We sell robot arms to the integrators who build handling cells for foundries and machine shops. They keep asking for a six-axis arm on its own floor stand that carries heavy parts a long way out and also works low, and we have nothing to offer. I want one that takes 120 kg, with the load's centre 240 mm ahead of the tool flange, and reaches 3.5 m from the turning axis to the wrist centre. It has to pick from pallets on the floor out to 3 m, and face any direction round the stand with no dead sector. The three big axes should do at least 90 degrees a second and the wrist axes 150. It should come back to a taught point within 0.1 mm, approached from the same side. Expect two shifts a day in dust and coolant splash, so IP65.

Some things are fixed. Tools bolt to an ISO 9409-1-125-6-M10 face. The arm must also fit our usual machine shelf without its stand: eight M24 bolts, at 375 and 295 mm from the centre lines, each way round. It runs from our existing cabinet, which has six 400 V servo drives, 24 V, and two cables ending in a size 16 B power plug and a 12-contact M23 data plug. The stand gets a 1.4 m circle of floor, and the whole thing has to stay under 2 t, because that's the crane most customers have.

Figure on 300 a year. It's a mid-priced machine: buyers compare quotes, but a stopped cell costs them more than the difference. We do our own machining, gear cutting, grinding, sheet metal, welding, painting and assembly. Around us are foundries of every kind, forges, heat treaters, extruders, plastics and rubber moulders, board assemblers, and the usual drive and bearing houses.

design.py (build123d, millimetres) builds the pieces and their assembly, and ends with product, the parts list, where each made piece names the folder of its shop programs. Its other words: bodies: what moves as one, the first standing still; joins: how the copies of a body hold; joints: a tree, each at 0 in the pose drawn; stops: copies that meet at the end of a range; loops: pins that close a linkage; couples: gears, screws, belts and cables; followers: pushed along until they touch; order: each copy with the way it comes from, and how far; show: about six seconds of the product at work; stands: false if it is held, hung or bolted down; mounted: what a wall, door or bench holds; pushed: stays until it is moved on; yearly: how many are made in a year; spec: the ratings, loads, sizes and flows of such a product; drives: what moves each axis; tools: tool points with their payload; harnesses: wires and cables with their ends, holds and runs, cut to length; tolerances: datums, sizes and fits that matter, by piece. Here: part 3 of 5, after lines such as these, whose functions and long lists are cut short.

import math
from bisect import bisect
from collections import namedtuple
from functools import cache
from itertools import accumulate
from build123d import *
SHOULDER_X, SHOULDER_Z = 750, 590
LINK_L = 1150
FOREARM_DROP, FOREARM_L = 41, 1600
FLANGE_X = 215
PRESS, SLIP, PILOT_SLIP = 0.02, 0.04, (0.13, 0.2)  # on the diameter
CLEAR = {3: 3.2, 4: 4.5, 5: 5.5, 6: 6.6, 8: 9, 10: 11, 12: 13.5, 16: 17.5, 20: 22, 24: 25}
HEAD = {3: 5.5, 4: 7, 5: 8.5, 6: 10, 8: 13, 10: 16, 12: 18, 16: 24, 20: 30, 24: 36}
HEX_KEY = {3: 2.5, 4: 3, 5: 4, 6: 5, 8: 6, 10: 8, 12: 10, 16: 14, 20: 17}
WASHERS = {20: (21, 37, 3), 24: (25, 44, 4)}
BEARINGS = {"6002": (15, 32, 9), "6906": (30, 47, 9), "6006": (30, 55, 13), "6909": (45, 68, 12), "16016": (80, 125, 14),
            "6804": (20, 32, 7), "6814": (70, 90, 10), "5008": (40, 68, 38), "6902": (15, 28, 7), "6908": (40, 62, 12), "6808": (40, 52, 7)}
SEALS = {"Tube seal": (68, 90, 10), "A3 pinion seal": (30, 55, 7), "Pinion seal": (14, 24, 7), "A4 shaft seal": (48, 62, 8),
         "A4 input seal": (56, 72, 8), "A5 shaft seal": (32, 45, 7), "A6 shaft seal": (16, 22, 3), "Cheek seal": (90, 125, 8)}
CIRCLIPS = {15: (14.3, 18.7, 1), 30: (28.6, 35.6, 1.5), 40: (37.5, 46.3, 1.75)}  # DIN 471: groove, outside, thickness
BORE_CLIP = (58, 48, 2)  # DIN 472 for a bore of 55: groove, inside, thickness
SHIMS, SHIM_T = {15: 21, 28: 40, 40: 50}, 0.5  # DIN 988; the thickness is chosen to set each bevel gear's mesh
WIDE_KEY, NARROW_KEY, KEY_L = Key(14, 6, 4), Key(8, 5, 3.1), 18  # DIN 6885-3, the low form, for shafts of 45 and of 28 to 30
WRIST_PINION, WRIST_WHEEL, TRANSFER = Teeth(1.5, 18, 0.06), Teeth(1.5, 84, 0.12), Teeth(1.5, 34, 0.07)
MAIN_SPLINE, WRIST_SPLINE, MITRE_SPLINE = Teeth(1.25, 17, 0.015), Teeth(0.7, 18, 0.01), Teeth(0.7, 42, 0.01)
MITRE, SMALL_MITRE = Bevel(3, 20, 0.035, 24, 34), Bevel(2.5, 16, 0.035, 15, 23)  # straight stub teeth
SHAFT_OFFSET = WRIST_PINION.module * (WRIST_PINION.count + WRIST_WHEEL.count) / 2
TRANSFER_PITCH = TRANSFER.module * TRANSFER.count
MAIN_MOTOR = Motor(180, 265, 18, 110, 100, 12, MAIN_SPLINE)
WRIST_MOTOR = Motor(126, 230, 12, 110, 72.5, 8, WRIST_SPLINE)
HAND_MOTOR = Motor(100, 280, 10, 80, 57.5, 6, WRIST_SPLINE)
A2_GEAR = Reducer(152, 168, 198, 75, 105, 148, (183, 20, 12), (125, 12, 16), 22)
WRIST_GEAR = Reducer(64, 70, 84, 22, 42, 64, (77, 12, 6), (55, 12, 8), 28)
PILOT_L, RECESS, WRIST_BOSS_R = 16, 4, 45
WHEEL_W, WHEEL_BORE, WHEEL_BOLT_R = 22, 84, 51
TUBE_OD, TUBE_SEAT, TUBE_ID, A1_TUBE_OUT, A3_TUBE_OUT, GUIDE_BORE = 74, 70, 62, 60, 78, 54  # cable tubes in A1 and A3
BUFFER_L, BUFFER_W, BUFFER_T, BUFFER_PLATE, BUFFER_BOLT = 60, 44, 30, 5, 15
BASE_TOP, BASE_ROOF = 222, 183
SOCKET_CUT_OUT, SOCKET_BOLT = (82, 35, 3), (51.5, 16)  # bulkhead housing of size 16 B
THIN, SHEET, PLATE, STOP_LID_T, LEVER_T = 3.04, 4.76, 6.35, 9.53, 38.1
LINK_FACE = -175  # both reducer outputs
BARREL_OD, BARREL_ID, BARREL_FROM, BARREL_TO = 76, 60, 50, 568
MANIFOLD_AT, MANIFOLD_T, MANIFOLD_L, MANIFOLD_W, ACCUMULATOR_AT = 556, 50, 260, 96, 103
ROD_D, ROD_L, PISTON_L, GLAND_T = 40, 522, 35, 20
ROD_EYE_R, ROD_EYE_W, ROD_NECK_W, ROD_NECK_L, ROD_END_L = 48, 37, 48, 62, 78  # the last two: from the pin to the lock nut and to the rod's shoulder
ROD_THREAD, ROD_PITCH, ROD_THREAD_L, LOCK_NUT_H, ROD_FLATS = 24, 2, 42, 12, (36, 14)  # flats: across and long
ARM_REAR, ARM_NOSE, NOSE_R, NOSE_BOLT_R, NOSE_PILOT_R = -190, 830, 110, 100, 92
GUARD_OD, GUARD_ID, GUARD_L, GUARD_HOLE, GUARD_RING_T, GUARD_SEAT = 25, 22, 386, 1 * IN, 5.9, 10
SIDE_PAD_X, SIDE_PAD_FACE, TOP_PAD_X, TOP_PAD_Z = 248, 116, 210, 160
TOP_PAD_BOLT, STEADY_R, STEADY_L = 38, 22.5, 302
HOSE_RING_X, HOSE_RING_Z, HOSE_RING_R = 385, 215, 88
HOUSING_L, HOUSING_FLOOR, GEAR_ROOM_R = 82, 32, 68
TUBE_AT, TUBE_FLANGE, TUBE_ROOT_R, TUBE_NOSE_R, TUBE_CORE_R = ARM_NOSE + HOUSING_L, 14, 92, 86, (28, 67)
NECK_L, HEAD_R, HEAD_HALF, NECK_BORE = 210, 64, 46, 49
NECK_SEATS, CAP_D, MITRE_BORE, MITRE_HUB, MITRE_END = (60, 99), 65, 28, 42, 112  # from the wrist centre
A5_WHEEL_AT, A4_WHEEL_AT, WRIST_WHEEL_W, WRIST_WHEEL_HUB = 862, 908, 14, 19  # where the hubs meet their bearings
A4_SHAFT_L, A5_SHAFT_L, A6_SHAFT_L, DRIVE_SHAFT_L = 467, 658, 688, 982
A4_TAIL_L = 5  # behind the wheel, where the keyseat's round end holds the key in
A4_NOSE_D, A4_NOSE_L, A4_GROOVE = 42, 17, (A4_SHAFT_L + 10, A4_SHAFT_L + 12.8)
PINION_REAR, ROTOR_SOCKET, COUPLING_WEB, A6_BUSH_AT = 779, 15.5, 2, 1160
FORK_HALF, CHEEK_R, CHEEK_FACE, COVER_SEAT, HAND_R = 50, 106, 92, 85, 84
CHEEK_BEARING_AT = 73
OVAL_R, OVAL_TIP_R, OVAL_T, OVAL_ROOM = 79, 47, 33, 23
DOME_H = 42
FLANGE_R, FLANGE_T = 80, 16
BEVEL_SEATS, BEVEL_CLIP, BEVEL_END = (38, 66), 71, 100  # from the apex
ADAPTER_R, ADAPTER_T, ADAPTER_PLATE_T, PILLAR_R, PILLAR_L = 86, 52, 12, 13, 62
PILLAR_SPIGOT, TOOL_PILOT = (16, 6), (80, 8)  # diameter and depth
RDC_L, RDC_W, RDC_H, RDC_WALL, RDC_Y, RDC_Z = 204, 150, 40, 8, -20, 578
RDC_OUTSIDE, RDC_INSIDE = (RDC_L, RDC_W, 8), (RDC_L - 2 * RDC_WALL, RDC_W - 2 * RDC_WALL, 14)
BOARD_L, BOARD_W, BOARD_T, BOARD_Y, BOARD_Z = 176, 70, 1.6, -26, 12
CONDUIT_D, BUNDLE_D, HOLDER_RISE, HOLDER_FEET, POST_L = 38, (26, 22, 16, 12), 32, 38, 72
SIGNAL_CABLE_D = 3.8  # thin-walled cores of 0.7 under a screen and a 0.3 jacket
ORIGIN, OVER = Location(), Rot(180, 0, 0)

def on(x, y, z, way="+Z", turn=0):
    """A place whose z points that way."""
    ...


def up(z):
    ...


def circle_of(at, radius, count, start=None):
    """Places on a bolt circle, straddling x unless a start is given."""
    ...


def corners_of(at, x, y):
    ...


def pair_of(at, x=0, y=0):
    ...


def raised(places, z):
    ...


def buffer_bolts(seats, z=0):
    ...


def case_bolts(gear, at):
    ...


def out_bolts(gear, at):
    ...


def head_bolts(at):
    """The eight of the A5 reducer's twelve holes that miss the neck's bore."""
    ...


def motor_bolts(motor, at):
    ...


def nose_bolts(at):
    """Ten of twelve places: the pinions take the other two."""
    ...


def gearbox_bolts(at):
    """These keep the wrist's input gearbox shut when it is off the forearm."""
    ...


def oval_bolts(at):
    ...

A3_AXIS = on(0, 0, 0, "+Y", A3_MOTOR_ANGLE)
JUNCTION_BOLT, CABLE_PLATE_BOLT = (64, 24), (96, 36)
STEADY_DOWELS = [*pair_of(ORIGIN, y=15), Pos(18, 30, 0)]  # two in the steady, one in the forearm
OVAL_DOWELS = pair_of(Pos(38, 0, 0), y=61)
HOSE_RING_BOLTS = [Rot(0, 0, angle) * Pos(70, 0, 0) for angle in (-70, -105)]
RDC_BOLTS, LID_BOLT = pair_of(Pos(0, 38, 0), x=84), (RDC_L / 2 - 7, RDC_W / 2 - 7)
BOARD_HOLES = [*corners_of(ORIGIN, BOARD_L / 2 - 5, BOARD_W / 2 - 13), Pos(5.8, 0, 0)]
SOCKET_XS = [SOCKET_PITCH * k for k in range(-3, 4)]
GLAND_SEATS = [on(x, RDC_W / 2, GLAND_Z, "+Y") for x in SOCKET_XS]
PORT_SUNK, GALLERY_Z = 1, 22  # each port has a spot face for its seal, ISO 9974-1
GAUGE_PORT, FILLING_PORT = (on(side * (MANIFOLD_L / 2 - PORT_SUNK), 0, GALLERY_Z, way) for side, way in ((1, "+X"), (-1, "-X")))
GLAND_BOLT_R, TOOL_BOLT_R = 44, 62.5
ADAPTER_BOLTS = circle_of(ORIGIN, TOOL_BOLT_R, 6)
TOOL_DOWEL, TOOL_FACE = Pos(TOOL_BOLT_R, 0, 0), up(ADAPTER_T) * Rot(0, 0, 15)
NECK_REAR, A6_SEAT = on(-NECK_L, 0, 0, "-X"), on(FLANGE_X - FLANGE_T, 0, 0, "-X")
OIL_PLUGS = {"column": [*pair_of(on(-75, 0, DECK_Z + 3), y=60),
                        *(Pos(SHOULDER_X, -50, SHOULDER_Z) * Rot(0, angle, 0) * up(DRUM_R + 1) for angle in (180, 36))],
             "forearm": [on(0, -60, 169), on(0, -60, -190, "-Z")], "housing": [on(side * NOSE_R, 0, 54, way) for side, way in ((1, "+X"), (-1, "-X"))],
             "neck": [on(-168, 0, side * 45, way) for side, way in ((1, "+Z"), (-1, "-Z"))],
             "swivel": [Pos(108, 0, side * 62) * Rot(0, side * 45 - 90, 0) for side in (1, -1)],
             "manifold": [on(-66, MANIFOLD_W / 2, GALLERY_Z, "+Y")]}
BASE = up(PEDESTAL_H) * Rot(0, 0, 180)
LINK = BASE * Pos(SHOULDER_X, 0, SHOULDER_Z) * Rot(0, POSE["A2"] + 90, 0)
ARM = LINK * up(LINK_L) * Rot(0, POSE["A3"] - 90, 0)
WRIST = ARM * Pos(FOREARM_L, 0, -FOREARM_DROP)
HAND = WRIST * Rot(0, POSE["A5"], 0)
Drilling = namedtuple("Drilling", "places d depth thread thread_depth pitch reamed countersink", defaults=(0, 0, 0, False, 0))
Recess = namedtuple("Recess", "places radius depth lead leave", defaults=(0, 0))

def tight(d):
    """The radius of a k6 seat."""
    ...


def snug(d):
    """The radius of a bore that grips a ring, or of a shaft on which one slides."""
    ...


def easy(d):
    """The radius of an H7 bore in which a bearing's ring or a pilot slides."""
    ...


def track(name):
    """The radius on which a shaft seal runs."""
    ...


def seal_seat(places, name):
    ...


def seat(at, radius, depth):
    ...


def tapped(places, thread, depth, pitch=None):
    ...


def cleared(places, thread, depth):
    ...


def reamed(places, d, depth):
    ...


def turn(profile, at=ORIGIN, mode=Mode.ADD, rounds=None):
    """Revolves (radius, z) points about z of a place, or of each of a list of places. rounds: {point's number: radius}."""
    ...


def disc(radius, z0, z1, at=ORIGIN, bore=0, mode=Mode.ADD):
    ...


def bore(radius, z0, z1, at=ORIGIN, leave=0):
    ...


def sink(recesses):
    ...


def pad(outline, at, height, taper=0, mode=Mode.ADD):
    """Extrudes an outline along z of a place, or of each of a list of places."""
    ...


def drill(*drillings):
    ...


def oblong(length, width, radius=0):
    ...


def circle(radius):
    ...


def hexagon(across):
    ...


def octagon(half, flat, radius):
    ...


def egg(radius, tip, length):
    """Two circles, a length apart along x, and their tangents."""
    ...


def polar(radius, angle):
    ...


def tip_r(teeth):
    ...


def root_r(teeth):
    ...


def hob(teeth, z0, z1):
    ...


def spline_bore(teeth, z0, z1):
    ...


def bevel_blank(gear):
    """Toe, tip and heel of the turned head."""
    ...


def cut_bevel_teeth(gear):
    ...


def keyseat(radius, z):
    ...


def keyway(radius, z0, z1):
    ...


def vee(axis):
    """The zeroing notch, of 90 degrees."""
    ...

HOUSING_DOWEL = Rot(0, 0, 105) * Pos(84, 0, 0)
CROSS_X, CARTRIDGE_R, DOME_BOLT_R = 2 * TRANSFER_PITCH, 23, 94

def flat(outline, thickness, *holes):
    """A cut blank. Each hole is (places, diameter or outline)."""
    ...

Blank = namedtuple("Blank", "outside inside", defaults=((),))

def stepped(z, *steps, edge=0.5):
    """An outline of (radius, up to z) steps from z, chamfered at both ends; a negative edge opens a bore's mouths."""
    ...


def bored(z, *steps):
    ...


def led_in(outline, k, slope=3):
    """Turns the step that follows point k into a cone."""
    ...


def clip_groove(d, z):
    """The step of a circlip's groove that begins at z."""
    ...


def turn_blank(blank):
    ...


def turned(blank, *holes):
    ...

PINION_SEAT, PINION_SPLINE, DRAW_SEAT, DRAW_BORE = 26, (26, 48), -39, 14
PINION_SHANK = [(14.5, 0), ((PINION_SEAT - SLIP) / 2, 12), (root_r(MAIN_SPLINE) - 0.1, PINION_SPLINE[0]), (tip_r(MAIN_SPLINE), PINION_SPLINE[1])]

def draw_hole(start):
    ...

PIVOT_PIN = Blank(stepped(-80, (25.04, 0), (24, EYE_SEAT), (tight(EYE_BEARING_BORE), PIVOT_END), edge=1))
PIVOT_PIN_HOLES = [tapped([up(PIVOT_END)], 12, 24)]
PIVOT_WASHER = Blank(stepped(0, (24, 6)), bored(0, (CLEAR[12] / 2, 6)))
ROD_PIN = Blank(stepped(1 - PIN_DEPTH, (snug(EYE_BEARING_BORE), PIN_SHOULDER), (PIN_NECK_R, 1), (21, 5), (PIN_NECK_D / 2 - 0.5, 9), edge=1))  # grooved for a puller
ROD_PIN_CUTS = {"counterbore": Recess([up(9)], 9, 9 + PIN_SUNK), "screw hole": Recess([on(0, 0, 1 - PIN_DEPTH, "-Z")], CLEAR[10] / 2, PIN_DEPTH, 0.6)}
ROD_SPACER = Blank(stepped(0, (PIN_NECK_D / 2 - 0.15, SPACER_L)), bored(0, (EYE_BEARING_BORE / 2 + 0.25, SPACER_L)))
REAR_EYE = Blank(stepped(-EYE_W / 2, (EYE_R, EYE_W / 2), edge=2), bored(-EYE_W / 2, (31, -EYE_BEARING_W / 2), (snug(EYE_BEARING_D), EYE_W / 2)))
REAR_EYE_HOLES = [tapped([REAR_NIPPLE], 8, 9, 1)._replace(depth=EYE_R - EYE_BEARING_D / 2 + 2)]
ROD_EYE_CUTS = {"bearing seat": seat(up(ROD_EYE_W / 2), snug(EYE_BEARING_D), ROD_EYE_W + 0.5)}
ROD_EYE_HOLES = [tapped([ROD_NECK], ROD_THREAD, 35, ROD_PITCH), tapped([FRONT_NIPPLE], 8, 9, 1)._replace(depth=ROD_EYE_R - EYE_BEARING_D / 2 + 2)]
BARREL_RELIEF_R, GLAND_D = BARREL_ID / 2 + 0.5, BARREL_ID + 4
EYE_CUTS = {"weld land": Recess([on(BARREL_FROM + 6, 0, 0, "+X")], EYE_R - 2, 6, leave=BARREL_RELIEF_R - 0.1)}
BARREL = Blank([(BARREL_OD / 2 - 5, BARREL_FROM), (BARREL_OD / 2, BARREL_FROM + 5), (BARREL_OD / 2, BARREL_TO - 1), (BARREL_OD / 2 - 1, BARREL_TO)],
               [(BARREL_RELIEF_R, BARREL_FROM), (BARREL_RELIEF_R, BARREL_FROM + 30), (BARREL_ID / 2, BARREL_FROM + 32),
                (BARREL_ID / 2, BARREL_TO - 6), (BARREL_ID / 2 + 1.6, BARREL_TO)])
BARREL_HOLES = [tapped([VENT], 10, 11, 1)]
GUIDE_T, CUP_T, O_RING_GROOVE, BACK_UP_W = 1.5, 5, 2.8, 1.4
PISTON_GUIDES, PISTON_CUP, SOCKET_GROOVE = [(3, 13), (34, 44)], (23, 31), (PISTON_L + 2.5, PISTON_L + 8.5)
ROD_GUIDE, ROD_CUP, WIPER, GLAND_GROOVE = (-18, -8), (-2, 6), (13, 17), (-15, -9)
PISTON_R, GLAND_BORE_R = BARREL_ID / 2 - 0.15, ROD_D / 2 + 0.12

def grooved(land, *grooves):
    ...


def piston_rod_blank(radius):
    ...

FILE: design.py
def spanner_flat():
    return oblong(2 * ROD_FLATS[1], ROD_D + 24, 12)


PISTON = Blank(stepped(0, *grooved(PISTON_R, (BARREL_ID / 2 - GUIDE_T, PISTON_GUIDES[0]), (BARREL_ID / 2 - CUP_T, PISTON_CUP),
                                   (BARREL_ID / 2 - GUIDE_T, PISTON_GUIDES[1])), (PISTON_R, PISTON_L + 12), edge=1),
               bored(0, (16, 21), (CLEAR[20] / 2, PISTON_L), *grooved(ROD_D / 2 + 0.02, (ROD_D / 2 + O_RING_GROOVE, SOCKET_GROOVE)),
                     (ROD_D / 2 + 0.02, PISTON_L + 12)))
PISTON_ROD, PISTON_ROD_HOLES = piston_rod_blank(ROD_D / 2 - 0.03), [tapped([on(0, 0, 0, "-Z")], 20, 40)]
SPANNER_FLATS = [on(side * ROD_FLATS[0] / 2, 0, ROD_L, way) for side, way in ((1, "+X"), (-1, "-X"))]
GLAND = Blank(stepped(-21, *grooved(GLAND_D / 2 - 0.04, (GLAND_D / 2 - O_RING_GROOVE, GLAND_GROOVE)), (GLAND_D / 2 - 0.04, 0), (53, GLAND_T), edge=1),
              bored(-21, *grooved(GLAND_BORE_R, (ROD_D / 2 + GUIDE_T, ROD_GUIDE), (ROD_D / 2 + CUP_T, ROD_CUP), (ROD_D / 2 + 4, WIPER)), (GLAND_BORE_R, GLAND_T)))
GLAND_HOLES = [cleared(circle_of(up(GLAND_T), GLAND_BOLT_R, 4), 10, GLAND_T)]
ACCUMULATOR_PORTS = pair_of(on(0, 0, PORT_SUNK, "-Z"), x=ACCUMULATOR_AT)
# The gland seat is wider than the barrel's bore, so that the piston's seal passes the cross ports untouched.
MANIFOLD_CUTS = {"gland seat": seat(up(MANIFOLD_T), GLAND_D / 2, MANIFOLD_AT + MANIFOLD_T + 1 - BARREL_TO),
                 "barrel seat": seat(OVER, BARREL_OD / 2 + 0.2, BARREL_TO - MANIFOLD_AT),
                 "accumulator faces": Recess(raised(ACCUMULATOR_PORTS, PORT_SUNK), 22, PORT_SUNK),
                 "gauge face": Recess([GAUGE_PORT * up(PORT_SUNK)], 12, PORT_SUNK), "valve face": Recess([FILLING_PORT * up(PORT_SUNK)], 12, PORT_SUNK)}
MANIFOLD_HOLES = [tapped([GAUGE_PORT, FILLING_PORT], 14, 14, 1.5)._replace(depth=MANIFOLD_L / 2 - 26), tapped(ACCUMULATOR_PORTS, 18, 15, 1.5),
                  tapped(OIL_PLUGS["manifold"], 12, 14, 1.5)._replace(depth=MANIFOLD_W / 2), tapped(circle_of(up(MANIFOLD_T), GLAND_BOLT_R, 4), 10, 18)]


def make_pivot_pin():
    return turned(PIVOT_PIN, *PIVOT_PIN_HOLES)


def make_pivot_washer():
    return turned(PIVOT_WASHER)


def make_rod_pin():
    with BuildPart() as pin:
        turn_blank(ROD_PIN)
        sink(ROD_PIN_CUTS)
    return pin.part


def make_rod_spacer():
    return turned(ROD_SPACER)


def make_rear_eye():
    with BuildPart() as eye:
        turn_blank(REAR_EYE)
        split(bisect_by=Plane(EYE_CUTS["weld land"].places[0]), keep=Keep.BOTTOM)
        sink(EYE_CUTS)
        drill(*REAR_EYE_HOLES)
    return eye.part


def rod_eye_outline():
    """A ring, and its tangents to the neck, which points to -x."""
    half = ROD_NECK_W / 2
    x, y = polar(ROD_EYE_R, math.atan2(half, -ROD_NECK_L) - math.acos(ROD_EYE_R / math.hypot(ROD_NECK_L, half)))
    with BuildSketch() as outline:
        with BuildLine():
            ThreePointArc((x, -y), (ROD_EYE_R, 0), (x, y))
            Polyline((x, y), (-ROD_NECK_L, half), (-ROD_NECK_L, -half), (x, -y))
        make_face()
    return outline.face()


def make_rod_eye():
    with BuildPart() as eye:
        pad(rod_eye_outline(), up(-ROD_EYE_W / 2), ROD_EYE_W)
        sink(ROD_EYE_CUTS)
        drill(*ROD_EYE_HOLES)
    return eye.part


def make_barrel():
    return turned(BARREL, *BARREL_HOLES)


def make_manifold():
    with BuildPart() as block:
        pad(oblong(MANIFOLD_L, MANIFOLD_W), ORIGIN, MANIFOLD_T)
        sink(MANIFOLD_CUTS)
        drill(*MANIFOLD_HOLES)
    return block.part


def make_piston():
    return turned(PISTON)


def make_piston_rod():
    with BuildPart() as rod:
        add(turned(PISTON_ROD, *PISTON_ROD_HOLES))
        pad(spanner_flat(), SPANNER_FLATS, ROD_D - ROD_FLATS[0], mode=Mode.SUBTRACT)
    return rod.part


def make_gland():
    return turned(GLAND, *GLAND_HOLES)


# ---------------------------------------------------------------- wrist drive
SPLINE_R, RELIEF_R = tip_r(WRIST_SPLINE), root_r(WRIST_SPLINE) - 0.125
SPLINE_L, RELIEF_L, SHAFT_END_L = 17, 10, 33


def long_shaft_blank(d, length):
    """Cones behind the splines lead it through bearing and seal."""
    half = stepped(0, (SPLINE_R, SPLINE_L), (RELIEF_R, SHAFT_END_L), edge=1.2)[:-2] + [(RELIEF_R, SHAFT_END_L), (SPLINE_R, SHAFT_END_L), (d / 2, SHAFT_END_L + 8)]
    return Blank(half + [(r, length - z) for r, z in half[::-1]])


DRIVE_SHAFT, A6_SHAFT = long_shaft_blank(BEARINGS["6804"][0] - SLIP, DRIVE_SHAFT_L), long_shaft_blank(2 * track("A6 shaft seal"), A6_SHAFT_L)
# The housing slides over its three outer rings, each with a lead-in.
HOUSING_SEAT_R = easy(BEARINGS["6906"][1])
HOUSING_BORE = bored(-5, (HAND_MOTOR.pilot / 2, 1), (20.5, HOUSING_FLOOR - 9.2), (HOUSING_SEAT_R, HOUSING_FLOOR), (GEAR_ROOM_R, HOUSING_L))
HOUSING = Blank(stepped(-5, (NOSE_PILOT_R - PILOT_SLIP[0] / 2, 0), (NOSE_R, HOUSING_L), edge=0.8),
                [*HOUSING_BORE[:6], (HOUSING_SEAT_R, HOUSING_FLOOR - 0.8), (HOUSING_SEAT_R + 0.8, HOUSING_FLOOR), *HOUSING_BORE[7:]])
HOUSING_CUTS = {"pinion rooms": Recess(pair_of(up(HOUSING_L), x=SHAFT_OFFSET), 19, HOUSING_L - HOUSING_FLOOR),
                "pinion bearing seats": Recess(pair_of(up(HOUSING_FLOOR), x=SHAFT_OFFSET), easy(BEARINGS["6002"][1]), 9.2, 0.8),
                "shank holes": Recess(pair_of(up(HOUSING_FLOOR - 9.2), x=SHAFT_OFFSET), 11, HOUSING_FLOOR - 3.5),
                "seal seats": seal_seat(pair_of(on(0, 0, -5, "-Z"), x=SHAFT_OFFSET), "Pinion seal")}
HOUSING_HOLES = [cleared(nose_bolts(up(HOUSING_L)), 8, HOUSING_L + 5), tapped(motor_bolts(HAND_MOTOR, on(0, 0, -5, "-Z")), 6, 16),
                 reamed([up(HOUSING_L) * HOUSING_DOWEL], 6 - PRESS, 8), tapped(OIL_PLUGS["housing"], 12, 19, 1.5), tapped(gearbox_bolts(up(HOUSING_L)), 6, 19)]
A4_MESH, A5_MESH = A4_WHEEL_AT - WRIST_WHEEL_HUB, A5_WHEEL_AT + WRIST_WHEEL_HUB - WRIST_WHEEL_W
A4_SHAFT_AT, A5_SHAFT_AT = A4_WHEEL_AT - WRIST_WHEEL_HUB, A5_WHEEL_AT - BEARINGS["6906"][2]
A5_SPLINE = (A5_SHAFT_L - 12, A5_SHAFT_L)

A5_SHOULDER = FOREARM_L - MITRE_END - 0.3 - A5_SHAFT_AT  # the shaft floats between this and its rear bearing


def a4_shaft_blank(radius):
    """An O-ring on the nose, ahead of the keyway, shuts the shaft's bore off from the dry wrist tube."""
    nose_r, end = (A4_NOSE_D - 0.1) / 2, A4_SHAFT_L + A4_NOSE_L
    outside = stepped(-A4_TAIL_L, (tight(45), 31), (radius, A4_SHAFT_L - 30), (tight(45), A4_SHAFT_L), *grooved(nose_r, (A4_NOSE_D / 2 - 1.55, A4_GROOVE)), (nose_r, end))
    return Blank(led_in(outside, 4), bored(-A4_TAIL_L, (17, end)))


def a5_shaft_blank(radius):
    outside = stepped(0, (tight(30), 28), (radius, A5_SHOULDER), (root_r(MITRE_SPLINE) - 0.125, A5_SPLINE[0]), (tip_r(MITRE_SPLINE), A5_SHAFT_L))
    _, seal_d, seal_w = SEALS["A6 shaft seal"]
    return Blank([*outside[:4], (radius, A5_SHOULDER - 2), (15.3, A5_SHOULDER), *outside[5:]], bored(0, (seal_d / 2, seal_w + 1), (10, A5_SHAFT_L)))


A4_SHAFT, A5_SHAFT = a4_shaft_blank(track("A4 shaft seal")), a5_shaft_blank(track("A5 shaft seal"))
A4_KEYS, A5_KEYS = [(22.5, 9.5), (22.5, A4_SHAFT_L - 9.5)], [(15, 18.5)]


def splined_shaft(blank, length):
    with BuildPart() as shaft:
        turn_blank(blank)
        hob(WRIST_SPLINE, 0, SPLINE_L)
        hob(WRIST_SPLINE, length - SPLINE_L, length)
    return shaft.part


def make_drive_shaft():
    return splined_shaft(DRIVE_SHAFT, DRIVE_SHAFT_L)


# A still tube round each drive shaft keeps the harness off it. Its front lies in the steady, and its ring ahead of the motor's pilot.
GUARD = Blank(stepped(0, (GUARD_OD / 2, GUARD_L), edge=0.6), stepped(0, (GUARD_ID / 2, GUARD_L), edge=-0.3))
GUARD_SUNK = 3
GUARD_RING = Blank(stepped(-GUARD_RING_T, ((WRIST_MOTOR.pilot - PILOT_SLIP[0]) / 2, 0), (GUARD_OD / 2 + 3, 10)),
                   bored(-GUARD_RING_T, (GUARD_ID / 2, -GUARD_SUNK), (GUARD_OD / 2 + 0.08, 10)))


def make_shaft_guard():
    return turned(GUARD)


def make_guard_ring():
    return turned(GUARD_RING)


STEADY_SEATS = [on(STEADY_R, 0, side * SHAFT_OFFSET - FOREARM_DROP - TOP_PAD_Z, "+X") for side in (1, -1)]
STEADY_POST = Blank(stepped(-STEADY_L, (STEADY_R - SLIP / 2, 0), edge=1))
STEADY_CUTS = {"shaft holes": Recess(STEADY_SEATS, GUARD_HOLE / 2, 2 * STEADY_R + 0.5),
               "bearing seats": Recess(STEADY_SEATS, snug(BEARINGS["6804"][1]), STEADY_R + BEARINGS["6804"][2] / 2)}
STEADY_HOLES = [tapped([ORIGIN], 12, 22), reamed(STEADY_DOWELS[:2], 6 - PRESS, 10)]


def make_shaft_steady():
    """Carries both drive shafts near their middle, so that they don't whirl. A bore of the forearm locates it, and dowels clock it."""
    with BuildPart() as post:
        turn_blank(STEADY_POST)
        sink(STEADY_CUTS)
        drill(*STEADY_HOLES)
    return post.part


def wrist_pinion_blank(mesh):
    """Its z is the forearm's x."""
    return Blank(stepped(PINION_REAR, (SPLINE_R, PINION_REAR + SPLINE_L), (RELIEF_R, PINION_REAR + SPLINE_L + RELIEF_L),
                         (track("Pinion seal"), A5_WHEEL_AT - 10), (tight(15), A5_WHEEL_AT), (9.5, mesh - 1),
                         (tip_r(WRIST_PINION), mesh + WRIST_WHEEL_W + 1), (9.5, TUBE_AT), (tight(15), TUBE_AT + 9)))


def wrist_pinion(mesh):
    with BuildPart() as pinion:
        turn_blank(wrist_pinion_blank(mesh))
        hob(WRIST_PINION, mesh - 1, mesh + WRIST_WHEEL_W + 1)
        hob(WRIST_SPLINE, PINION_REAR, PINION_REAR + SPLINE_L)
    return pinion.part


def make_a4_pinion():
    return wrist_pinion(A4_MESH)


def make_a5_pinion():
    return wrist_pinion(A5_MESH)


def wrist_wheel_blank(radius):
    return Blank(stepped(0, (radius + 4.5, WRIST_WHEEL_HUB - WRIST_WHEEL_W), (tip_r(WRIST_WHEEL), WRIST_WHEEL_HUB)), bored(0, (snug(2 * radius), WRIST_WHEEL_HUB)))


def wrist_wheel(radius):
    with BuildPart() as wheel:
        turn_blank(wrist_wheel_blank(radius))
        keyway(radius, 0, WRIST_WHEEL_HUB)
        hob(WRIST_WHEEL, WRIST_WHEEL_HUB - WRIST_WHEEL_W, WRIST_WHEEL_HUB)
    return wheel.part


def make_a4_wheel():
    return wrist_wheel(A4_KEYS[0][0])


def make_a5_wheel():
    return wrist_wheel(A5_KEYS[0][0])


def hollow_shaft(blank, keys):
    with BuildPart() as shaft:
        turn_blank(blank)
        for radius, z in keys:
            keyseat(radius, z)
    return shaft.part


def make_a4_shaft():
    return hollow_shaft(A4_SHAFT, A4_KEYS)


def make_a5_shaft():
    with BuildPart() as shaft:
        add(hollow_shaft(A5_SHAFT, A5_KEYS))
        hob(MITRE_SPLINE, *A5_SPLINE)
    return shaft.part


def make_a6_shaft():
    return splined_shaft(A6_SHAFT, A6_SHAFT_L)


def make_input_housing():
    with BuildPart() as housing:
        turn_blank(HOUSING)
        sink(HOUSING_CUTS)
        drill(*HOUSING_HOLES)
    return housing.part


MITRE_GEAR = Blank([*bevel_blank(MITRE), (20, MITRE.back), (20, MITRE_HUB - 0.5), (19.5, MITRE_HUB)], bored(MITRE.toe, (snug(MITRE_BORE), MITRE_HUB)))
BEVEL_COLLAR = BEVEL_SEATS[1] + BEARINGS["6002"][2]
BEVEL_SHAFT = Blank(bevel_blank(SMALL_MITRE) + [(9.5, SMALL_MITRE.back)]
                    + stepped(SMALL_MITRE.back, (9.5, BEVEL_SEATS[0] - SHIM_T), (tight(15), BEVEL_CLIP), clip_groove(15, BEVEL_CLIP), (tight(15), BEVEL_COLLAR),
                              (RELIEF_R, BEVEL_COLLAR + RELIEF_L), (SPLINE_R, BEVEL_END))[2:])
# The mitre shaft runs on two bearings in the neck, and the first bevel shaft on two inside it. A shoulder lies between each pair,
# and a circlip behind it, so that both gears are held both ways.
MITRE_RINGS = (NECK_SEATS[0] - BEARINGS["6908"][2], NECK_SEATS[1])
MITRE_CLIP, TAIL_RING = NECK_SEATS[1] + BEARINGS["6808"][2], BEVEL_CLIP - BEARINGS["6902"][2]
MITRE_SOCKET = FOREARM_L - A5_SHAFT_AT - A5_SHAFT_L
SOCKET_R = root_r(MITRE_SPLINE) + 0.45 * MITRE_SPLINE.module - 0.02
MITRE_SHAFT = Blank(bevel_blank(MITRE) + [(23, MITRE.back)]
                    + stepped(MITRE.back, (23, MITRE_RINGS[0] - SHIM_T), (tight(40), MITRE_CLIP), clip_groove(40, MITRE_CLIP), (tight(40), MITRE_END))[2:],
                    led_in(bored(MITRE.toe, (easy(32), BEVEL_SEATS[0] + BEARINGS["6002"][2]), (12.5, TAIL_RING), (easy(28), BEVEL_CLIP + 1),
                                 (SOCKET_R, MITRE_SOCKET - 6), (tip_r(MITRE_SPLINE) + 0.4, MITRE_SOCKET), (SOCKET_R, MITRE_END)), 6, 9))
TRANSFER_AT, TRANSFER_HUB, OVAL_FLOOR = COVER_SEAT + 4, BEVEL_COLLAR + 0.1, COVER_SEAT + OVAL_ROOM
TRANSFER_GEAR = Blank(stepped(TRANSFER_HUB, (10, TRANSFER_AT), (tip_r(TRANSFER), BEVEL_END)), bored(TRANSFER_HUB, (5.5, BEVEL_END)))
IDLER = Blank(stepped(TRANSFER_AT, (tip_r(TRANSFER), BEVEL_END)), bored(TRANSFER_AT, (14.5, BEVEL_END - 9), (snug(32), BEVEL_END)))
IDLER_CLIP = BEVEL_END - BEARINGS["6002"][2] - CIRCLIPS[15][2] - 0.1
IDLER_PIN = Blank(stepped(IDLER_CLIP - 1.9, (snug(15), IDLER_CLIP), clip_groove(15, IDLER_CLIP), (snug(15), BEVEL_END), (9.5, BEVEL_END + 2),
                          (14, OVAL_FLOOR), (8.97, OVAL_FLOOR + 3)))
IDLER_PIN_HOLES = [tapped([up(OVAL_FLOOR + 3)], 6, 11)]
END_WASHER = Blank([(9.5, 0), (9.5, 1.7), (9.2, 2)], [(CLEAR[5] / 2, 0), (CLEAR[5] / 2, 2)])
JOURNAL_FLANGE = HEAD_HALF + 10


def twin_seats(radius):
    return bored(BEVEL_SEATS[0], (radius, BEVEL_SEATS[0] + BEARINGS["6002"][2]), (14, BEVEL_SEATS[1]), (radius, COVER_SEAT + 2))


JOURNAL = Blank(stepped(BEVEL_SEATS[0], (WRIST_BOSS_R - SLIP / 2, HEAD_HALF), (62, JOURNAL_FLANGE), (track("Cheek seal"), CHEEK_BEARING_AT),
                        (tight(80), COVER_SEAT + 2)), twin_seats(easy(32)))
JOURNAL_HOLES = [cleared(head_bolts(up(JOURNAL_FLANGE)), 8, JOURNAL_FLANGE - HEAD_HALF)]
# Its press fit closes the seats by 0.03.
CARTRIDGE = Blank(stepped(BEVEL_SEATS[0], (CARTRIDGE_R + 0.04, COVER_SEAT - 10), (CARTRIDGE_R + 2.5, COVER_SEAT + 2)), twin_seats(easy(32 + PRESS)))


def make_mitre_gear():
    with BuildPart() as gear:
        turn_blank(MITRE_GEAR)
        keyway(MITRE_BORE / 2, MITRE.toe, MITRE_HUB)
        cut_bevel_teeth(MITRE)
    return gear.part


def make_mitre_shaft():
    with BuildPart() as shaft:
        turn_blank(MITRE_SHAFT)
        spline_bore(MITRE_SPLINE, MITRE_SOCKET, MITRE_END)
        cut_bevel_teeth(MITRE)
    return shaft.part


def make_bevel_shaft():
    with BuildPart() as shaft:
        turn_blank(BEVEL_SHAFT)
        drill(*BEVEL_SHAFT_HOLES)
        hob(WRIST_SPLINE, BEVEL_COLLAR + RELIEF_L, BEVEL_END)
        cut_bevel_teeth(SMALL_MITRE)
    return shaft.part


BEVEL_SHAFT_HOLES = [tapped([up(BEVEL_END)], 5, 12)]


def make_transfer_gear():
    with BuildPart() as gear:
        turn_blank(TRANSFER_GEAR)
        spline_bore(WRIST_SPLINE, BEVEL_COLLAR, BEVEL_END)
        hob(TRANSFER, TRANSFER_AT, BEVEL_END)
    return gear.part


def make_idler_gear():
    with BuildPart() as gear:
        turn_blank(IDLER)
        hob(TRANSFER, TRANSFER_AT, BEVEL_END)
    return gear.part


def make_idler_pin():
    return turned(IDLER_PIN, *IDLER_PIN_HOLES)


def make_end_washer():
    return turned(END_WASHER)


def make_journal():
    return turned(JOURNAL, *JOURNAL_HOLES)


def make_cartridge():
    return turned(CARTRIDGE)


# ---------------------------------------------------------------- wrist covers, flange and fittings
OVAL_EDGE, OVAL_SLOT, OVAL_SUNK = 8, (CROSS_X + 60, 60, 30), 9
OVAL_CUTS = {"bearing relief": Recess([OVER], 58, OVAL_ROOM), "idler pin seat": Recess([on(TRANSFER_PITCH, 0, OVAL_ROOM, "-Z")], 9, 3.5),
             "outer ring relief": Recess([OVER], BEARINGS["16016"][1] / 2 + 0.3, 2.5), "counterbores": Recess(oval_bolts(up(OVAL_T)), 5, OVAL_SUNK)}
OVAL_HOLES = [cleared(oval_bolts(up(OVAL_T)), 5, OVAL_T), Drilling([at * OVER for at in OVAL_DOWELS], 6.1, 9),
              cleared([Pos(TRANSFER_PITCH, 0, OVAL_T)], 6, 7)._replace(countersink=13.7)]
DOME = Blank([(CHEEK_R - 1.5, 0), (CHEEK_R - 1, 0.5), (CHEEK_R - 1, 31), (30, DOME_H)], [(86, 0), (85, 1), (85, 9), (72, 22), (0, 22)])
DOME_ROUND, DOME_SUNK = 24, 16
DOME_CUTS = {"counterbores": Recess(circle_of(up(DOME_H), DOME_BOLT_R, 6, 0), 5, DOME_H - DOME_SUNK)}
DOME_HOLES = [cleared(circle_of(up(DOME_SUNK), DOME_BOLT_R, 6, 0), 5, DOME_SUNK)]
# ISO 9409-1-125-6-M10
TOOL_FLANGE = Blank(stepped(0, (FLANGE_R, FLANGE_T), edge=1), [(WRIST_BOSS_R + 0.6, 0), (WRIST_BOSS_R, 0.6), (WRIST_BOSS_R, RECESS), (0, RECESS)])
FLANGE_SUNK = 7
TOOL_FLANGE_CUTS = {"pilot": seat(up(FLANGE_T), TOOL_PILOT[0] / 2, TOOL_PILOT[1]),
                    "counterbores": Recess(out_bolts(WRIST_GEAR, up(FLANGE_T)), 7, FLANGE_T - FLANGE_SUNK)}
TOOL_FLANGE_HOLES = [cleared(out_bolts(WRIST_GEAR, up(FLANGE_T)), 8, FLANGE_T), tapped(raised(ADAPTER_BOLTS, FLANGE_T), 10, FLANGE_T + 3),
                     reamed([Pos(TOOL_BOLT_R, 0, FLANGE_T)], 10, FLANGE_T + 2)]
# Plate, pillars and adapter are pressed together; the flange's pilot centres them and its dowel clocks them.
ADAPTER_PLATE = Blank(stepped(1 - TOOL_PILOT[1], (snug(TOOL_PILOT[0]), 0), (ADAPTER_R, ADAPTER_PLATE_T), edge=1), bored(1 - TOOL_PILOT[1], (30, ADAPTER_PLATE_T)))
PILLAR_SEAT = ((PILLAR_SPIGOT[0] - SLIP) / 2, PILLAR_SPIGOT[1] + 0.5, 0.5)
ADAPTER_PLATE_CUTS = {"pillar seats": Recess(raised(ADAPTER_BOLTS, ADAPTER_PLATE_T), *PILLAR_SEAT)}
ADAPTER_PLATE_HOLES = [cleared(raised(ADAPTER_BOLTS, ADAPTER_PLATE_T), 10, ADAPTER_PLATE_T), reamed([TOOL_DOWEL * up(ADAPTER_PLATE_T)], 10 - PRESS, ADAPTER_PLATE_T + 2)]
PILLAR = Blank(stepped(-PILLAR_SPIGOT[1], (PILLAR_SPIGOT[0] / 2, 0), (PILLAR_R, PILLAR_L), (PILLAR_SPIGOT[0] / 2, PILLAR_L + PILLAR_SPIGOT[1])),
               bored(-PILLAR_SPIGOT[1], (CLEAR[10] / 2, PILLAR_L + PILLAR_SPIGOT[1])))
# The adapter's tool face repeats ISO 9409-1-125-6-M10
ADAPTER = Blank([(76, 0), (77, 1), (77, 22), (ADAPTER_R, 32), (ADAPTER_R, ADAPTER_T - 2), (ADAPTER_R - 2, ADAPTER_T)], bored(0, (TOOL_PILOT[0] / 2, ADAPTER_T)))
ADAPTER_HOLES = [cleared(raised(ADAPTER_BOLTS, ADAPTER_T), 10, ADAPTER_T), tapped([TOOL_FACE * at for at in ADAPTER_BOLTS], 10, 30),
                 reamed([TOOL_FACE * TOOL_DOWEL], 10, 20)]
ADAPTER_SUNK = 41
ADAPTER_CUTS = {"counterbores": Recess(raised(ADAPTER_BOLTS, ADAPTER_T), 8.5, ADAPTER_T - ADAPTER_SUNK),
                "pillar seats": Recess([at * OVER for at in ADAPTER_BOLTS], *PILLAR_SEAT)}
HOSE_RING_W = 48
RING = Blank(stepped(0, (HOSE_RING_R, HOSE_RING_W), edge=8), stepped(0, (48, HOSE_RING_W), edge=-8))
RING_HOLES = [tapped([at * OVER for at in HOSE_RING_BOLTS], 8, 24)]


def make_oval_cover():
    with BuildPart() as cover:
        pad(egg(OVAL_R, OVAL_TIP_R, CROSS_X), ORIGIN, OVAL_T)
        fillet(cover.edges().group_by(Axis.Z)[-1], OVAL_EDGE)
        pad(oblong(*OVAL_SLOT), Pos(TRANSFER_PITCH, 0, 0), OVAL_ROOM, mode=Mode.SUBTRACT)
        sink(OVAL_CUTS)
        drill(*OVAL_HOLES)
    return cover.part


def make_dome():
    with BuildPart() as dome:
        turn([*DOME.outside, (0, DOME_H), *DOME.inside[::-1]], rounds={2: DOME_ROUND})
        sink(DOME_CUTS)
        drill(*DOME_HOLES)
    return dome.part


def make_tool_flange():
    with BuildPart() as flange:
        turn([*TOOL_FLANGE.outside, (0, FLANGE_T), *TOOL_FLANGE.inside[::-1]])
        sink(TOOL_FLANGE_CUTS)
        vee("A6")
        drill(*TOOL_FLANGE_HOLES)
    return flange.part


def make_adapter_plate():
    with BuildPart() as plate:
        turn_blank(ADAPTER_PLATE)
        sink(ADAPTER_PLATE_CUTS)
        drill(*ADAPTER_PLATE_HOLES)
    return plate.part


def make_pillar():
    return turned(PILLAR)


def make_tool_adapter():
    with BuildPart() as adapter:
        turn_blank(ADAPTER)
        sink(ADAPTER_CUTS)
        drill(*ADAPTER_HOLES)
    return adapter.part


def make_hose_ring():
    return turned(RING, *RING_HOLES)


# ---------------------------------------------------------------- resolver box
RDC_FLOOR = 5
BOARD_SEAT, BOARD_FEET = Pos(0, BOARD_Y, BOARD_Z), [Pos(0, BOARD_Y, RDC_FLOOR) * at for at in BOARD_HOLES]
RDC_HOLES = [tapped(corners_of(up(RDC_H), *LID_BOLT), 4, 10), cleared(raised(RDC_BOLTS, RDC_FLOOR), 6, RDC_FLOOR),
             tapped(BOARD_FEET, 3, RDC_FLOOR + 1), tapped(GLAND_SEATS, 12, RDC_WALL + 3, 1.5)]


def make_resolver_box():
    with BuildPart() as box:
        pad(oblong(*RDC_OUTSIDE), ORIGIN, RDC_H)
        pad(oblong(*RDC_INSIDE), up(RDC_FLOOR), RDC_H, mode=Mode.SUBTRACT)
        drill(*RDC_HOLES)
    return box.part


def make_resolver_board():
    pegs = [x + side * 2.35 for x in SOCKET_XS[:-1] for side in (1, -1)] + SOCKET_XS[-1:]  # of the Micro-Fit 3.0 headers
    return flat(oblong(BOARD_L, BOARD_W), BOARD_T, (BOARD_HOLES, CLEAR[3]), ([Pos(x, BOARD_W / 2 - 4.6, 0) for x in pegs], 3))


# ================================================================ bought units
# ---------------------------------------------------------------- servo motors: z from the flange to the resolver
def motor_sockets(motor):
    """The mouths of the power and the resolver socket."""
    side, rear = motor.square / 2 + 20, motor.length - 22
    if motor is MAIN_MOTOR:
        return [on(side, 24, rear - 66, "+Y"), on(side, 24, rear - 24, "+Y")]
    if motor is WRIST_MOTOR:
        return [on(side, y, rear - 40, "-Z") for y in (-18, 18)]
    return [on(x, 0, motor.length + 18) for x in (-20, 20)]


def shaft_r(motor):
    return round(motor.square / 9)


def motor_spans(motor):
    """Where stator, brake and resolver lie."""
    return [(round(a * motor.length), round(b * motor.length)) for a, b in ((0.14, 0.62), (0.66, 0.8), (0.88, 0.96))]


def motor_housing(motor):
    half, rear, seam = motor.square / 2, motor.length - 22, motor.length // 2
    corner = (motor.bolt_r - HEAD[motor.bolt] / 2 - 3) * math.sqrt(2) - half
    stator, brake, resolver = motor_spans(motor)
    with BuildPart() as housing:
        pad(octagon(half, 0.82 * half, 3), ORIGIN, motor.flange)
        for z0, z1, less in ((motor.flange, stator[0], 0), (stator[0], seam, 2), (seam, seam + 2, 3.5), (seam + 2, stator[1], 2),
                             (stator[1], brake[1], 0), (brake[1], brake[1] + 2, 2), (brake[1] + 2, rear, 0)):
            pad(octagon(half - less, corner - less / 2, 8), up(z0), z1 - z0)
        turn([(0, rear), (0.76 * half, rear), (0.72 * half, motor.length), (0, motor.length)], rounds={2: 4})
        ties = circle_of(up(rear), (0.76 * half + (half + corner) / math.sqrt(2)) / 2, 4)
        disc(0.05 * half, 0, 0.06 * half, ties)
        pad(hexagon(0.05 * half), raised(ties, 0.02 * half), 0.04 * half, mode=Mode.SUBTRACT)
        turn([(0, -4), (motor.pilot / 2 - 1, -4), ((motor.pilot - PILOT_SLIP[0]) / 2, -3), ((motor.pilot - PILOT_SLIP[0]) / 2, 0), (0, 0)])
        for at, radius in zip(motor_sockets(motor), (13, 10)):
            disc(radius, -18 if motor is HAND_MOTOR else -38, 0, at)
            if motor is not HAND_MOTOR:
                pad(oblong(2 * radius + 2, 2 * radius + 2, 3), on(half - 3, *tuple((at * up(-24)).position)[1:], "+X"), 20)
        bore(shaft_r(motor) + 0.03, -4, resolver[1])
        bore(0.8 * half, stator[0], brake[1])
        bore(0.5 * half, *resolver)
        drill(cleared(motor_bolts(motor, up(motor.flange)), motor.bolt, motor.flange))
    return housing.part


ROTOR_THREAD = [up(PINION_SPLINE[1] + 1) * OVER]


def motor_rotor(motor):
    stator, _, resolver = motor_spans(motor)
    with BuildPart() as rotor:
        disc(shaft_r(motor), 0, resolver[1] - 0.1)
        disc(0.23 * motor.square, stator[0] + 0.1, stator[1])
        if motor is MAIN_MOTOR:
            bore(PINION_SEAT / 2, 0, PINION_SPLINE[0])
            spline_bore(MAIN_SPLINE, PINION_SPLINE[0], PINION_SPLINE[1] + 1)
            drill(tapped(ROTOR_THREAD, 8, 16))
        else:
            spline_bore(WRIST_SPLINE, 0, ROTOR_SOCKET)
    return rotor.part


def ring_of(outside, inside, z0, z1):
    with BuildPart() as ring:
        disc(outside, z0, z1, bore=inside)
    return ring.part


@cache
def make_motor(motor):
    """Housing, rotor, stator, brake and resolver."""
    stator, brake, resolver = motor_spans(motor)
    return (motor_housing(motor), motor_rotor(motor), ring_of(0.4 * motor.square, 0.23 * motor.square + 1, *stator),
            ring_of(0.4 * motor.square, shaft_r(motor) + 0.5, *brake), ring_of(0.25 * motor.square, shaft_r(motor) + 0.5, *resolver))


# ---------------------------------------------------------------- cycloidal reducers: z from the output face to the input
def out_thread(gear):
    return 20 if gear is WRIST_GEAR else 28


@cache
def make_reducer(gear):
    """Case, output, main bearing (at z = 0) and lip seal."""
    out, length, core, tail = gear.out_r, gear.length, round(0.78 * gear.out_r), (gear.pilot_r + gear.out_r) / 2
    (first, second), width = reducer_bearings(gear), round(0.16 * gear.length)
    play = PILOT_SLIP[gear is not WRIST_GEAR] / 2
    with BuildPart() as case:
        turn([(out + 3.5, 6), (gear.pilot_r - play, 6), (gear.pilot_r - play, gear.front), (gear.flange_r, gear.front), (gear.flange_r, gear.back),
              (gear.pilot_r - play, gear.back), (gear.pilot_r - play, gear.back + PILOT_L - 1), (gear.pilot_r - 1, gear.back + PILOT_L),
              (tail, gear.back + PILOT_L), (tail, length - 4), (out + 0.5, length - 4), (out + 0.5, second), (core + 1, second),
              (core + 1, first + width), (out + 0.5, first + width), (out + 0.5, 14), (out + 3.5, 14)])
        drill(Drilling(case_bolts(gear, up(gear.back)), CLEAR[gear.case_bolts[2]], gear.back - gear.front))
    with BuildPart() as output:
        turn([(gear.input_r + 0.03, 0), (out - 1, 0), (out - play, 1), (out - play, first - 0.05), (core, first - 0.05), (core, second + width + 0.05),
              (out - 2, second + width + 0.05), (out - 2, length), (gear.input_r + 0.03, length)])
        if gear is WRIST_GEAR:
            disc(WRIST_BOSS_R - SLIP / 2, -3, 0, bore=gear.input_r + 0.03)
        drill(tapped(out_bolts(gear, on(0, 0, 0, "-Z")), gear.out_bolts[2], out_thread(gear))._replace(depth=out_thread(gear) + 1))
    return case.part, output.part, ring_of(out + 0.5, core + 0.03, 0, width), ring_of(out + 3.5, out, 6, 14)


def make_closed_case():
    """The A5 reducer is driven through its output, so its case is closed at the far end."""
    tail, length = (WRIST_GEAR.pilot_r + WRIST_GEAR.out_r) / 2, WRIST_GEAR.length
    with BuildPart() as case:
        add(make_reducer(WRIST_GEAR)[0])
        disc(tail, length - 4, length + 3)
        bore(WRIST_GEAR.out_r + 0.5, length - 4, length + 0.1)
    return case.part


def make_sealed_case():
    """The A4 reducer's far end carries a seal on its input, so that the wrist tube stays dry."""
    tail, length = (WRIST_GEAR.pilot_r + WRIST_GEAR.out_r) / 2, WRIST_GEAR.length
    _, outside, width = SEALS["A4 input seal"]
    with BuildPart() as case:
        add(make_reducer(WRIST_GEAR)[0])
        turn([(outside / 2, length - 4), (tail, length - 4), (tail, length + 1.5), (outside / 2 + 8, length + width + 1), (outside / 2, length + width + 1)])
        bore(WRIST_GEAR.out_r + 0.5, length - 4, length + 0.1)
    return case.part


def reducer_bearings(gear):
    return round(0.38 * gear.length), round(0.76 * gear.length)


def make_hollow_input(gear):
    with BuildPart() as sleeve:
        disc(gear.input_r, 2, gear.length + 3, bore=TUBE_OD / 2)
        disc(gear.input_r + 1, gear.length + 0.1, gear.length + 1.5, bore=TUBE_OD / 2)
        disc((WHEEL_BORE - SLIP) / 2, gear.length, gear.length + 11, bore=TUBE_OD / 2)
        drill(tapped(circle_of(up(gear.length + 3), WHEEL_BOLT_R, 6), 6, 16))
    return sleeve.part


def make_a2_input():
    with BuildPart() as shaft:
        turn_blank(Blank(stepped(LINK_FACE + 4, (A2_GEAR.input_r, -10), *PINION_SHANK)))
        draw_hole(LINK_FACE + 4)
        hob(MAIN_SPLINE, *PINION_SPLINE)
    return shaft.part


def make_a4_input():
    with BuildPart() as sleeve:
        end = WRIST_GEAR.length + SEALS["A4 input seal"][2] + 1
        disc(WRIST_GEAR.input_r, 0, end, bore=18)
        bore(A4_KEYS[1][0], 32, end)
        bore(26, WRIST_GEAR.length, end)
        sink({"nose seat": Recess([up(32)], A4_NOSE_D / 2, A4_NOSE_L, 1)})
        keyway(A4_KEYS[1][0], 32, WRIST_GEAR.length)
        sink({"seal seat": seal_seat([OVER], "A5 shaft seal")})
    return sleeve.part


A5_INPUT_KEY = (MITRE_BORE / 2, MITRE_HUB - (KEY_L + NARROW_KEY.width) / 2 - HEAD_HALF)


def make_a5_input():
    with BuildPart() as shaft:
        turn_blank(Blank(stepped(MITRE.toe - 10 - HEAD_HALF, (tight(MITRE_BORE), MITRE_HUB + SHIM_T - HEAD_HALF), (WRIST_GEAR.input_r, WRIST_GEAR.length))))
        keyseat(*A5_INPUT_KEY)
    return shaft.part


def make_a6_input():
    """Its z runs from the apex of its bevel shaft."""
    with BuildPart() as sleeve:
        disc(WRIST_GEAR.input_r, BEVEL_SEATS[0], BEVEL_END)
        bore(7.5, BEVEL_SEATS[0], BEVEL_COLLAR + RELIEF_L)
        spline_bore(WRIST_SPLINE, BEVEL_COLLAR, BEVEL_END)
    return sleeve.part


# ---------------------------------------------------------------- standard parts
@cache
def make_bearing(name):
    """Inner and outer ring."""
    inside, outside, width = BEARINGS[name]
    split_r = (inside + 0.32 * (outside - inside)) / 2
    race = [(0, 0.25), (0.2, 0.4), (0.2, 0.6), (0, 0.75)]  # the rolling elements go with the inner ring
    inner, outer = ([(split_r + gap + rise * (outside - inside) / 2, z * width) for rise, z in [(mouth, 0), *race, (mouth, 1)]]
                    for gap, mouth in ((-0.02, 0), (0.02, 0.36)))
    return turned(Blank(inner, [(inside / 2, 0), (inside / 2, width)])), turned(Blank([(outside / 2, 0), (outside / 2, width)], outer))


@cache
def make_screw(thread, length):
    with BuildPart() as screw:
        turn([(0, -length), (thread / 2 - 0.6, -length), (thread / 2, 0.6 - length), (thread / 2, 0), (0, 0)])
        if thread in HEX_KEY:
            turn([(0, 0), (HEAD[thread] / 2, 0), (HEAD[thread] / 2, 0.9 * thread), (HEAD[thread] / 2 - 0.1 * thread, thread), (0, thread)])
            pad(hexagon(HEX_KEY[thread]), up(0.45 * thread), thread, mode=Mode.SUBTRACT)
        else:
            pad(hexagon(HEAD[thread]), ORIGIN, 15)
    return screw.part


def make_countersunk_screw(thread, length):
    with BuildPart() as screw:
        turn([(0, -length), (thread / 2 - 0.6, -length), (thread / 2, 0.6 - length), (thread / 2, -0.62 * thread), (1.12 * thread, 0), (0, 0)])
        pad(hexagon(HEX_KEY[thread] - 1), OVER, 0.44 * thread, mode=Mode.SUBTRACT)
    return screw.part


def make_nut(thread, height):
    return flat(hexagon(HEAD[thread]), height, ([ORIGIN], thread))


def make_washer(thread):
    inside, outside, thickness = WASHERS[thread]
    return ring_of(outside / 2, inside / 2, 0, thickness)


def make_dowel(d, length):
    return turned(Blank(stepped(0, (tight(d), length), edge=d / 10)))


def make_anchor():
    return turned(Blank(stepped(-60, (10, 0), edge=0.6)))


def make_key(key):
    return flat(oblong(KEY_L, key.width), key.height)


def make_circlip(d):
    groove, outside, thickness = CIRCLIPS[d]
    return flat(circle(outside / 2), thickness, ([ORIGIN], groove), ([Pos(d / 2, 0, 0)], oblong(d, d / 6)))


def make_bore_circlip():
    groove, inside, thickness = BORE_CLIP
    return flat(circle(groove / 2), thickness, ([ORIGIN], inside), ([Pos(groove / 2, 0, 0)], oblong(groove, groove / 4)))


def make_shim(d):
    return ring_of(SHIMS[d] / 2, d / 2 + 0.05, 0, SHIM_T)


def make_shaft_seal(name):
    """Its back lies on z = 0, and its lip points along z, to the oil."""
    shaft, outside, width = SEALS[name]
    r, rim, wall = shaft / 2, outside / 2 + 0.1, min(width, (outside - shaft) / 2) / 4
    with BuildPart() as seal:
        turn([(r + 0.5, 0), (rim, 0), (rim, width), (rim - wall, width), (rim - wall, wall), (r + 0.5 + wall, wall), (r + wall, 0.9 * width),
              (r + 0.3, 0.9 * width), (r - 0.2, 0.7 * width)])
    return seal.part


def make_cup_seal(inside):
    """Its heel lies on z = 0, and its lips point along z, to the oil."""
    r, out = inside / 2, inside / 2 + CUP_T
    with BuildPart() as seal:
        turn([(r + 0.1, 0), (out - 0.1, 0), (out - 0.1, 3), (out + 0.4, 6.2), (out - 1, 7), (r + CUP_T / 2, 3.5), (r + 1, 7), (r - 0.4, 6.2), (r + 0.1, 3)])
    return seal.part


def make_wiper():
    r, width = ROD_D / 2, WIPER[1] - WIPER[0] - 0.2
    with BuildPart() as wiper:
        turn([(r + 0.6, 0), (r + 4.2, 0), (r + 4.2, width), (r + 2, width), (r + 1.6, 2.4), (r + 0.6, width), (r - 0.4, width)])
    return wiper.part


def make_split_ring(inside, thickness, width):
    return flat(circle(inside / 2 + thickness - 0.02), width, ([ORIGIN], inside), ([Pos(inside / 2, 0, 0)], oblong(10, 1)))


def make_o_ring(inside, cord):
    with BuildPart() as ring:
        Torus((inside + cord) / 2, cord / 2)
    return ring.part


def make_coupling():
    with BuildPart() as sleeve:
        mouth = -COUPLING_WEB - SPLINE_L
        turn([(0, mouth + 2), (RELIEF_R, mouth + 2), (8.8, mouth - 4), (9.3, mouth - 4), (9.3, SPLINE_L), (0, SPLINE_L)])  # a funnel finds the shaft
        spline_bore(WRIST_SPLINE, mouth - 4, -COUPLING_WEB)
        spline_bore(WRIST_SPLINE, 0, SPLINE_L)
    return sleeve.part


def make_buffer():
    with BuildPart() as buffer:
        pad(oblong(BUFFER_L, BUFFER_W, 4), ORIGIN, BUFFER_T)
        chamfer(buffer.edges().group_by(Axis.Z)[-1], 2)
        bore(CLEAR[6] / 2, 0, BUFFER_PLATE, buffer_bolts([ORIGIN]))
        bore(HEAD[6] / 2 + 0.5, BUFFER_PLATE, BUFFER_T, buffer_bolts([ORIGIN]))
    return buffer.part


def fitting(thread, length, across, height, profile=(), rounds=None):
    """A screwed-in part: thread, hexagon and a turned body over it."""
    with BuildPart() as part:
        disc(thread / 2, -length, 0)
        pad(hexagon(across), ORIGIN, height)
        if profile:
            turn([(0, height), *profile, (0, profile[-1][1])], rounds=rounds)
    return part.part


def make_oil_plug(thread):
    with BuildPart() as plug:
        turn_blank(Blank(stepped(-10, (thread / 2, 0))))
        pad(hexagon(6 if thread < 16 else 8), OVER, 5, mode=Mode.SUBTRACT)
    return plug.part


def make_zeroing_cartridge(feeler):
    with BuildPart() as cartridge:
        add(fitting(8, 6, 17, 6, [(8, 6), (8, 16), (10, 16), (10, 26)]))
        turn([(0, -feeler), (1.5, 2 - feeler), (1.5, -6), (0, -6)])
    return cartridge.part


def make_vent_filter():
    return fitting(10, 6, 13, 4, [(5.5, 4), (4.5, 10)])


def make_grease_nipple():
    return fitting(8, 5.5, 9, 3, [(2.4, 3), (2.4, 5.5), (3.25, 6.5), (3.25, 7.5), (2, 9.5)])


def make_filling_valve():
    return fitting(14, 11, 19, 8, [(7, 8), (7, 14), (9, 14), (9, 24)])

def make_accumulator():
    with BuildPart() as shell:
        add(fitting(18, 12, 36, 18, [(17, 18), (17, 24), (63, 30), (63, 166), (15, 176), (15, 188)], {3: 52, 4: 52}))
        turn([(62, 94), (63.6, 96.5), (63.6, 99.5), (62, 102)])  # the girth weld
        bore(4, -12, 40)
        turn([(0, 34), (56, 36), (56, 160), (0, 168)], mode=Mode.SUBTRACT, rounds={1: 46, 2: 46})
    return shell.part


def make_gauge():
    with BuildPart() as gauge:
        add(fitting(14, 11, 17, 12))
        turn([(0, -14), (25, -14), (26, -16), (29.5, -16), (29.5, -9), (28, -9), (28, 12), (0, 12)], on(0, 0, 37, "+Y"))
    return gauge.part


def make_grommet(d):
    return turned(Blank(stepped(-16, (TUBE_ID / 2 + 1.2, 0), (TUBE_ID / 2 + 3, 3), edge=1), stepped(-16, (d / 2, 3), edge=-2)))


def make_cable_guide():
    """A smooth, rounded mouth for a cable tube."""
    inside, seat_r, rim = GUIDE_BORE / 2, TUBE_ID / 2 + 0.04, TUBE_ID / 2 + 2.5
    with BuildPart() as guide:
        turn([(seat_r - 1, -12), (seat_r - 0.5, -12), (seat_r, -11), (seat_r, 0), (rim, 0), (rim, 6), (inside, 6), (inside, -4)], rounds={6: 6})
    return guide.part


def make_conduit_holder():
    """The conduit runs along x."""
    with BuildPart() as holder:
        pad(oblong(26, 2 * HOLDER_FEET + 22, 8), ORIGIN, 12)
        pad(oblong(20, 22, 3), ORIGIN, HOLDER_RISE)
        disc(CONDUIT_D / 2 + 6, -13, 13, on(0, 0, HOLDER_RISE, "+X"))
        bore(CONDUIT_D / 2, -13, 13, on(0, 0, HOLDER_RISE, "+X"))
        drill(cleared(pair_of(up(12), y=HOLDER_FEET), 10, 12))
    return holder.part


def make_cable_clip(size):
    with BuildPart() as clip:
        add(fitting(size.thread, size.thread + 3, HEAD[size.thread], size.rise - size.d / 2 - 1))
        disc(size.d / 2 + 3, -8, 8, on(0, 0, size.rise, "+X"), size.d / 2)
    return clip.part


def make_cable_gland():
    with BuildPart() as gland:
        add(fitting(12, 8, 15, 3.5, [(6, 3.5), (6, 5.5), (8.4, 5.5), (8.4, 16), (6, 22)]))
        bore(SIGNAL_CABLE_D / 2, -8, 22)
    return gland.part


def make_motor_socket():
    """Bulkhead housing of size 16 B with its insert."""
    with BuildPart() as socket:
        pad(oblong(113, 43, 3), ORIGIN, 6)
        pad(oblong(93, 43, 5), ORIGIN, 29)
        pad(oblong(78, 34, 3), up(-THIN - 1), THIN + 1)
        pad(oblong(78, 34, 3), up(12), 17, mode=Mode.SUBTRACT)
        drill(tapped(corners_of(on(0, 0, 0, "-Z"), *SOCKET_BOLT), 4, 6))
    return socket.part


def make_round_socket(thread):
    with BuildPart() as socket:
        add(fitting(thread, 15, thread + 7, 5, [(thread / 2 + 1.5, 5), (thread / 2 + 1.5, 26)]))
        bore(thread / 2 - 0.5, 14, 26, leave=thread / 2 - 2)
    return socket.part


def make_junction_box():
    with BuildPart() as box:
        pad(oblong(112, 84, 8), ORIGIN, 58)
        fillet(box.edges().group_by(Axis.Z)[-1], 4)
        pad(oblong(142, 64, 6), ORIGIN, 4)
        pad(oblong(104, 76, 4), up(4), 50, mode=Mode.SUBTRACT)
        drill(cleared(corners_of(up(4), *JUNCTION_BOLT), 6, 4))
    return box.part


# ================================================================ assembly
# Output faces of the reducers, and flanges of the motors
A1_AT, A2_AT, A3_AT = BASE * up(BASE_TOP), BASE * on(SHOULDER_X, LINK_FACE, SHOULDER_Z, "+Y"), ARM * on(0, LINK_FACE, 0, "+Y")
A2_OUT, A3_OUT = LINK * on(0, LINK_FACE, 0, "+Y"), LINK * on(0, LINK_FACE, LINK_L, "+Y")
A4_AT, A5_OUT, A5_AT = WRIST * NECK_REAR, WRIST * on(0, HEAD_HALF, 0, "+Y"), HAND * on(0, HEAD_HALF, 0, "+Y")
A6_AT, FLANGE = HAND * on(FLANGE_X - FLANGE_T, 0, 0, "-X"), HAND * on(FLANGE_X - FLANGE_T, 0, 0, "+X")
A3_INPUT = ARM * A3_AXIS * up(LINK_FACE)
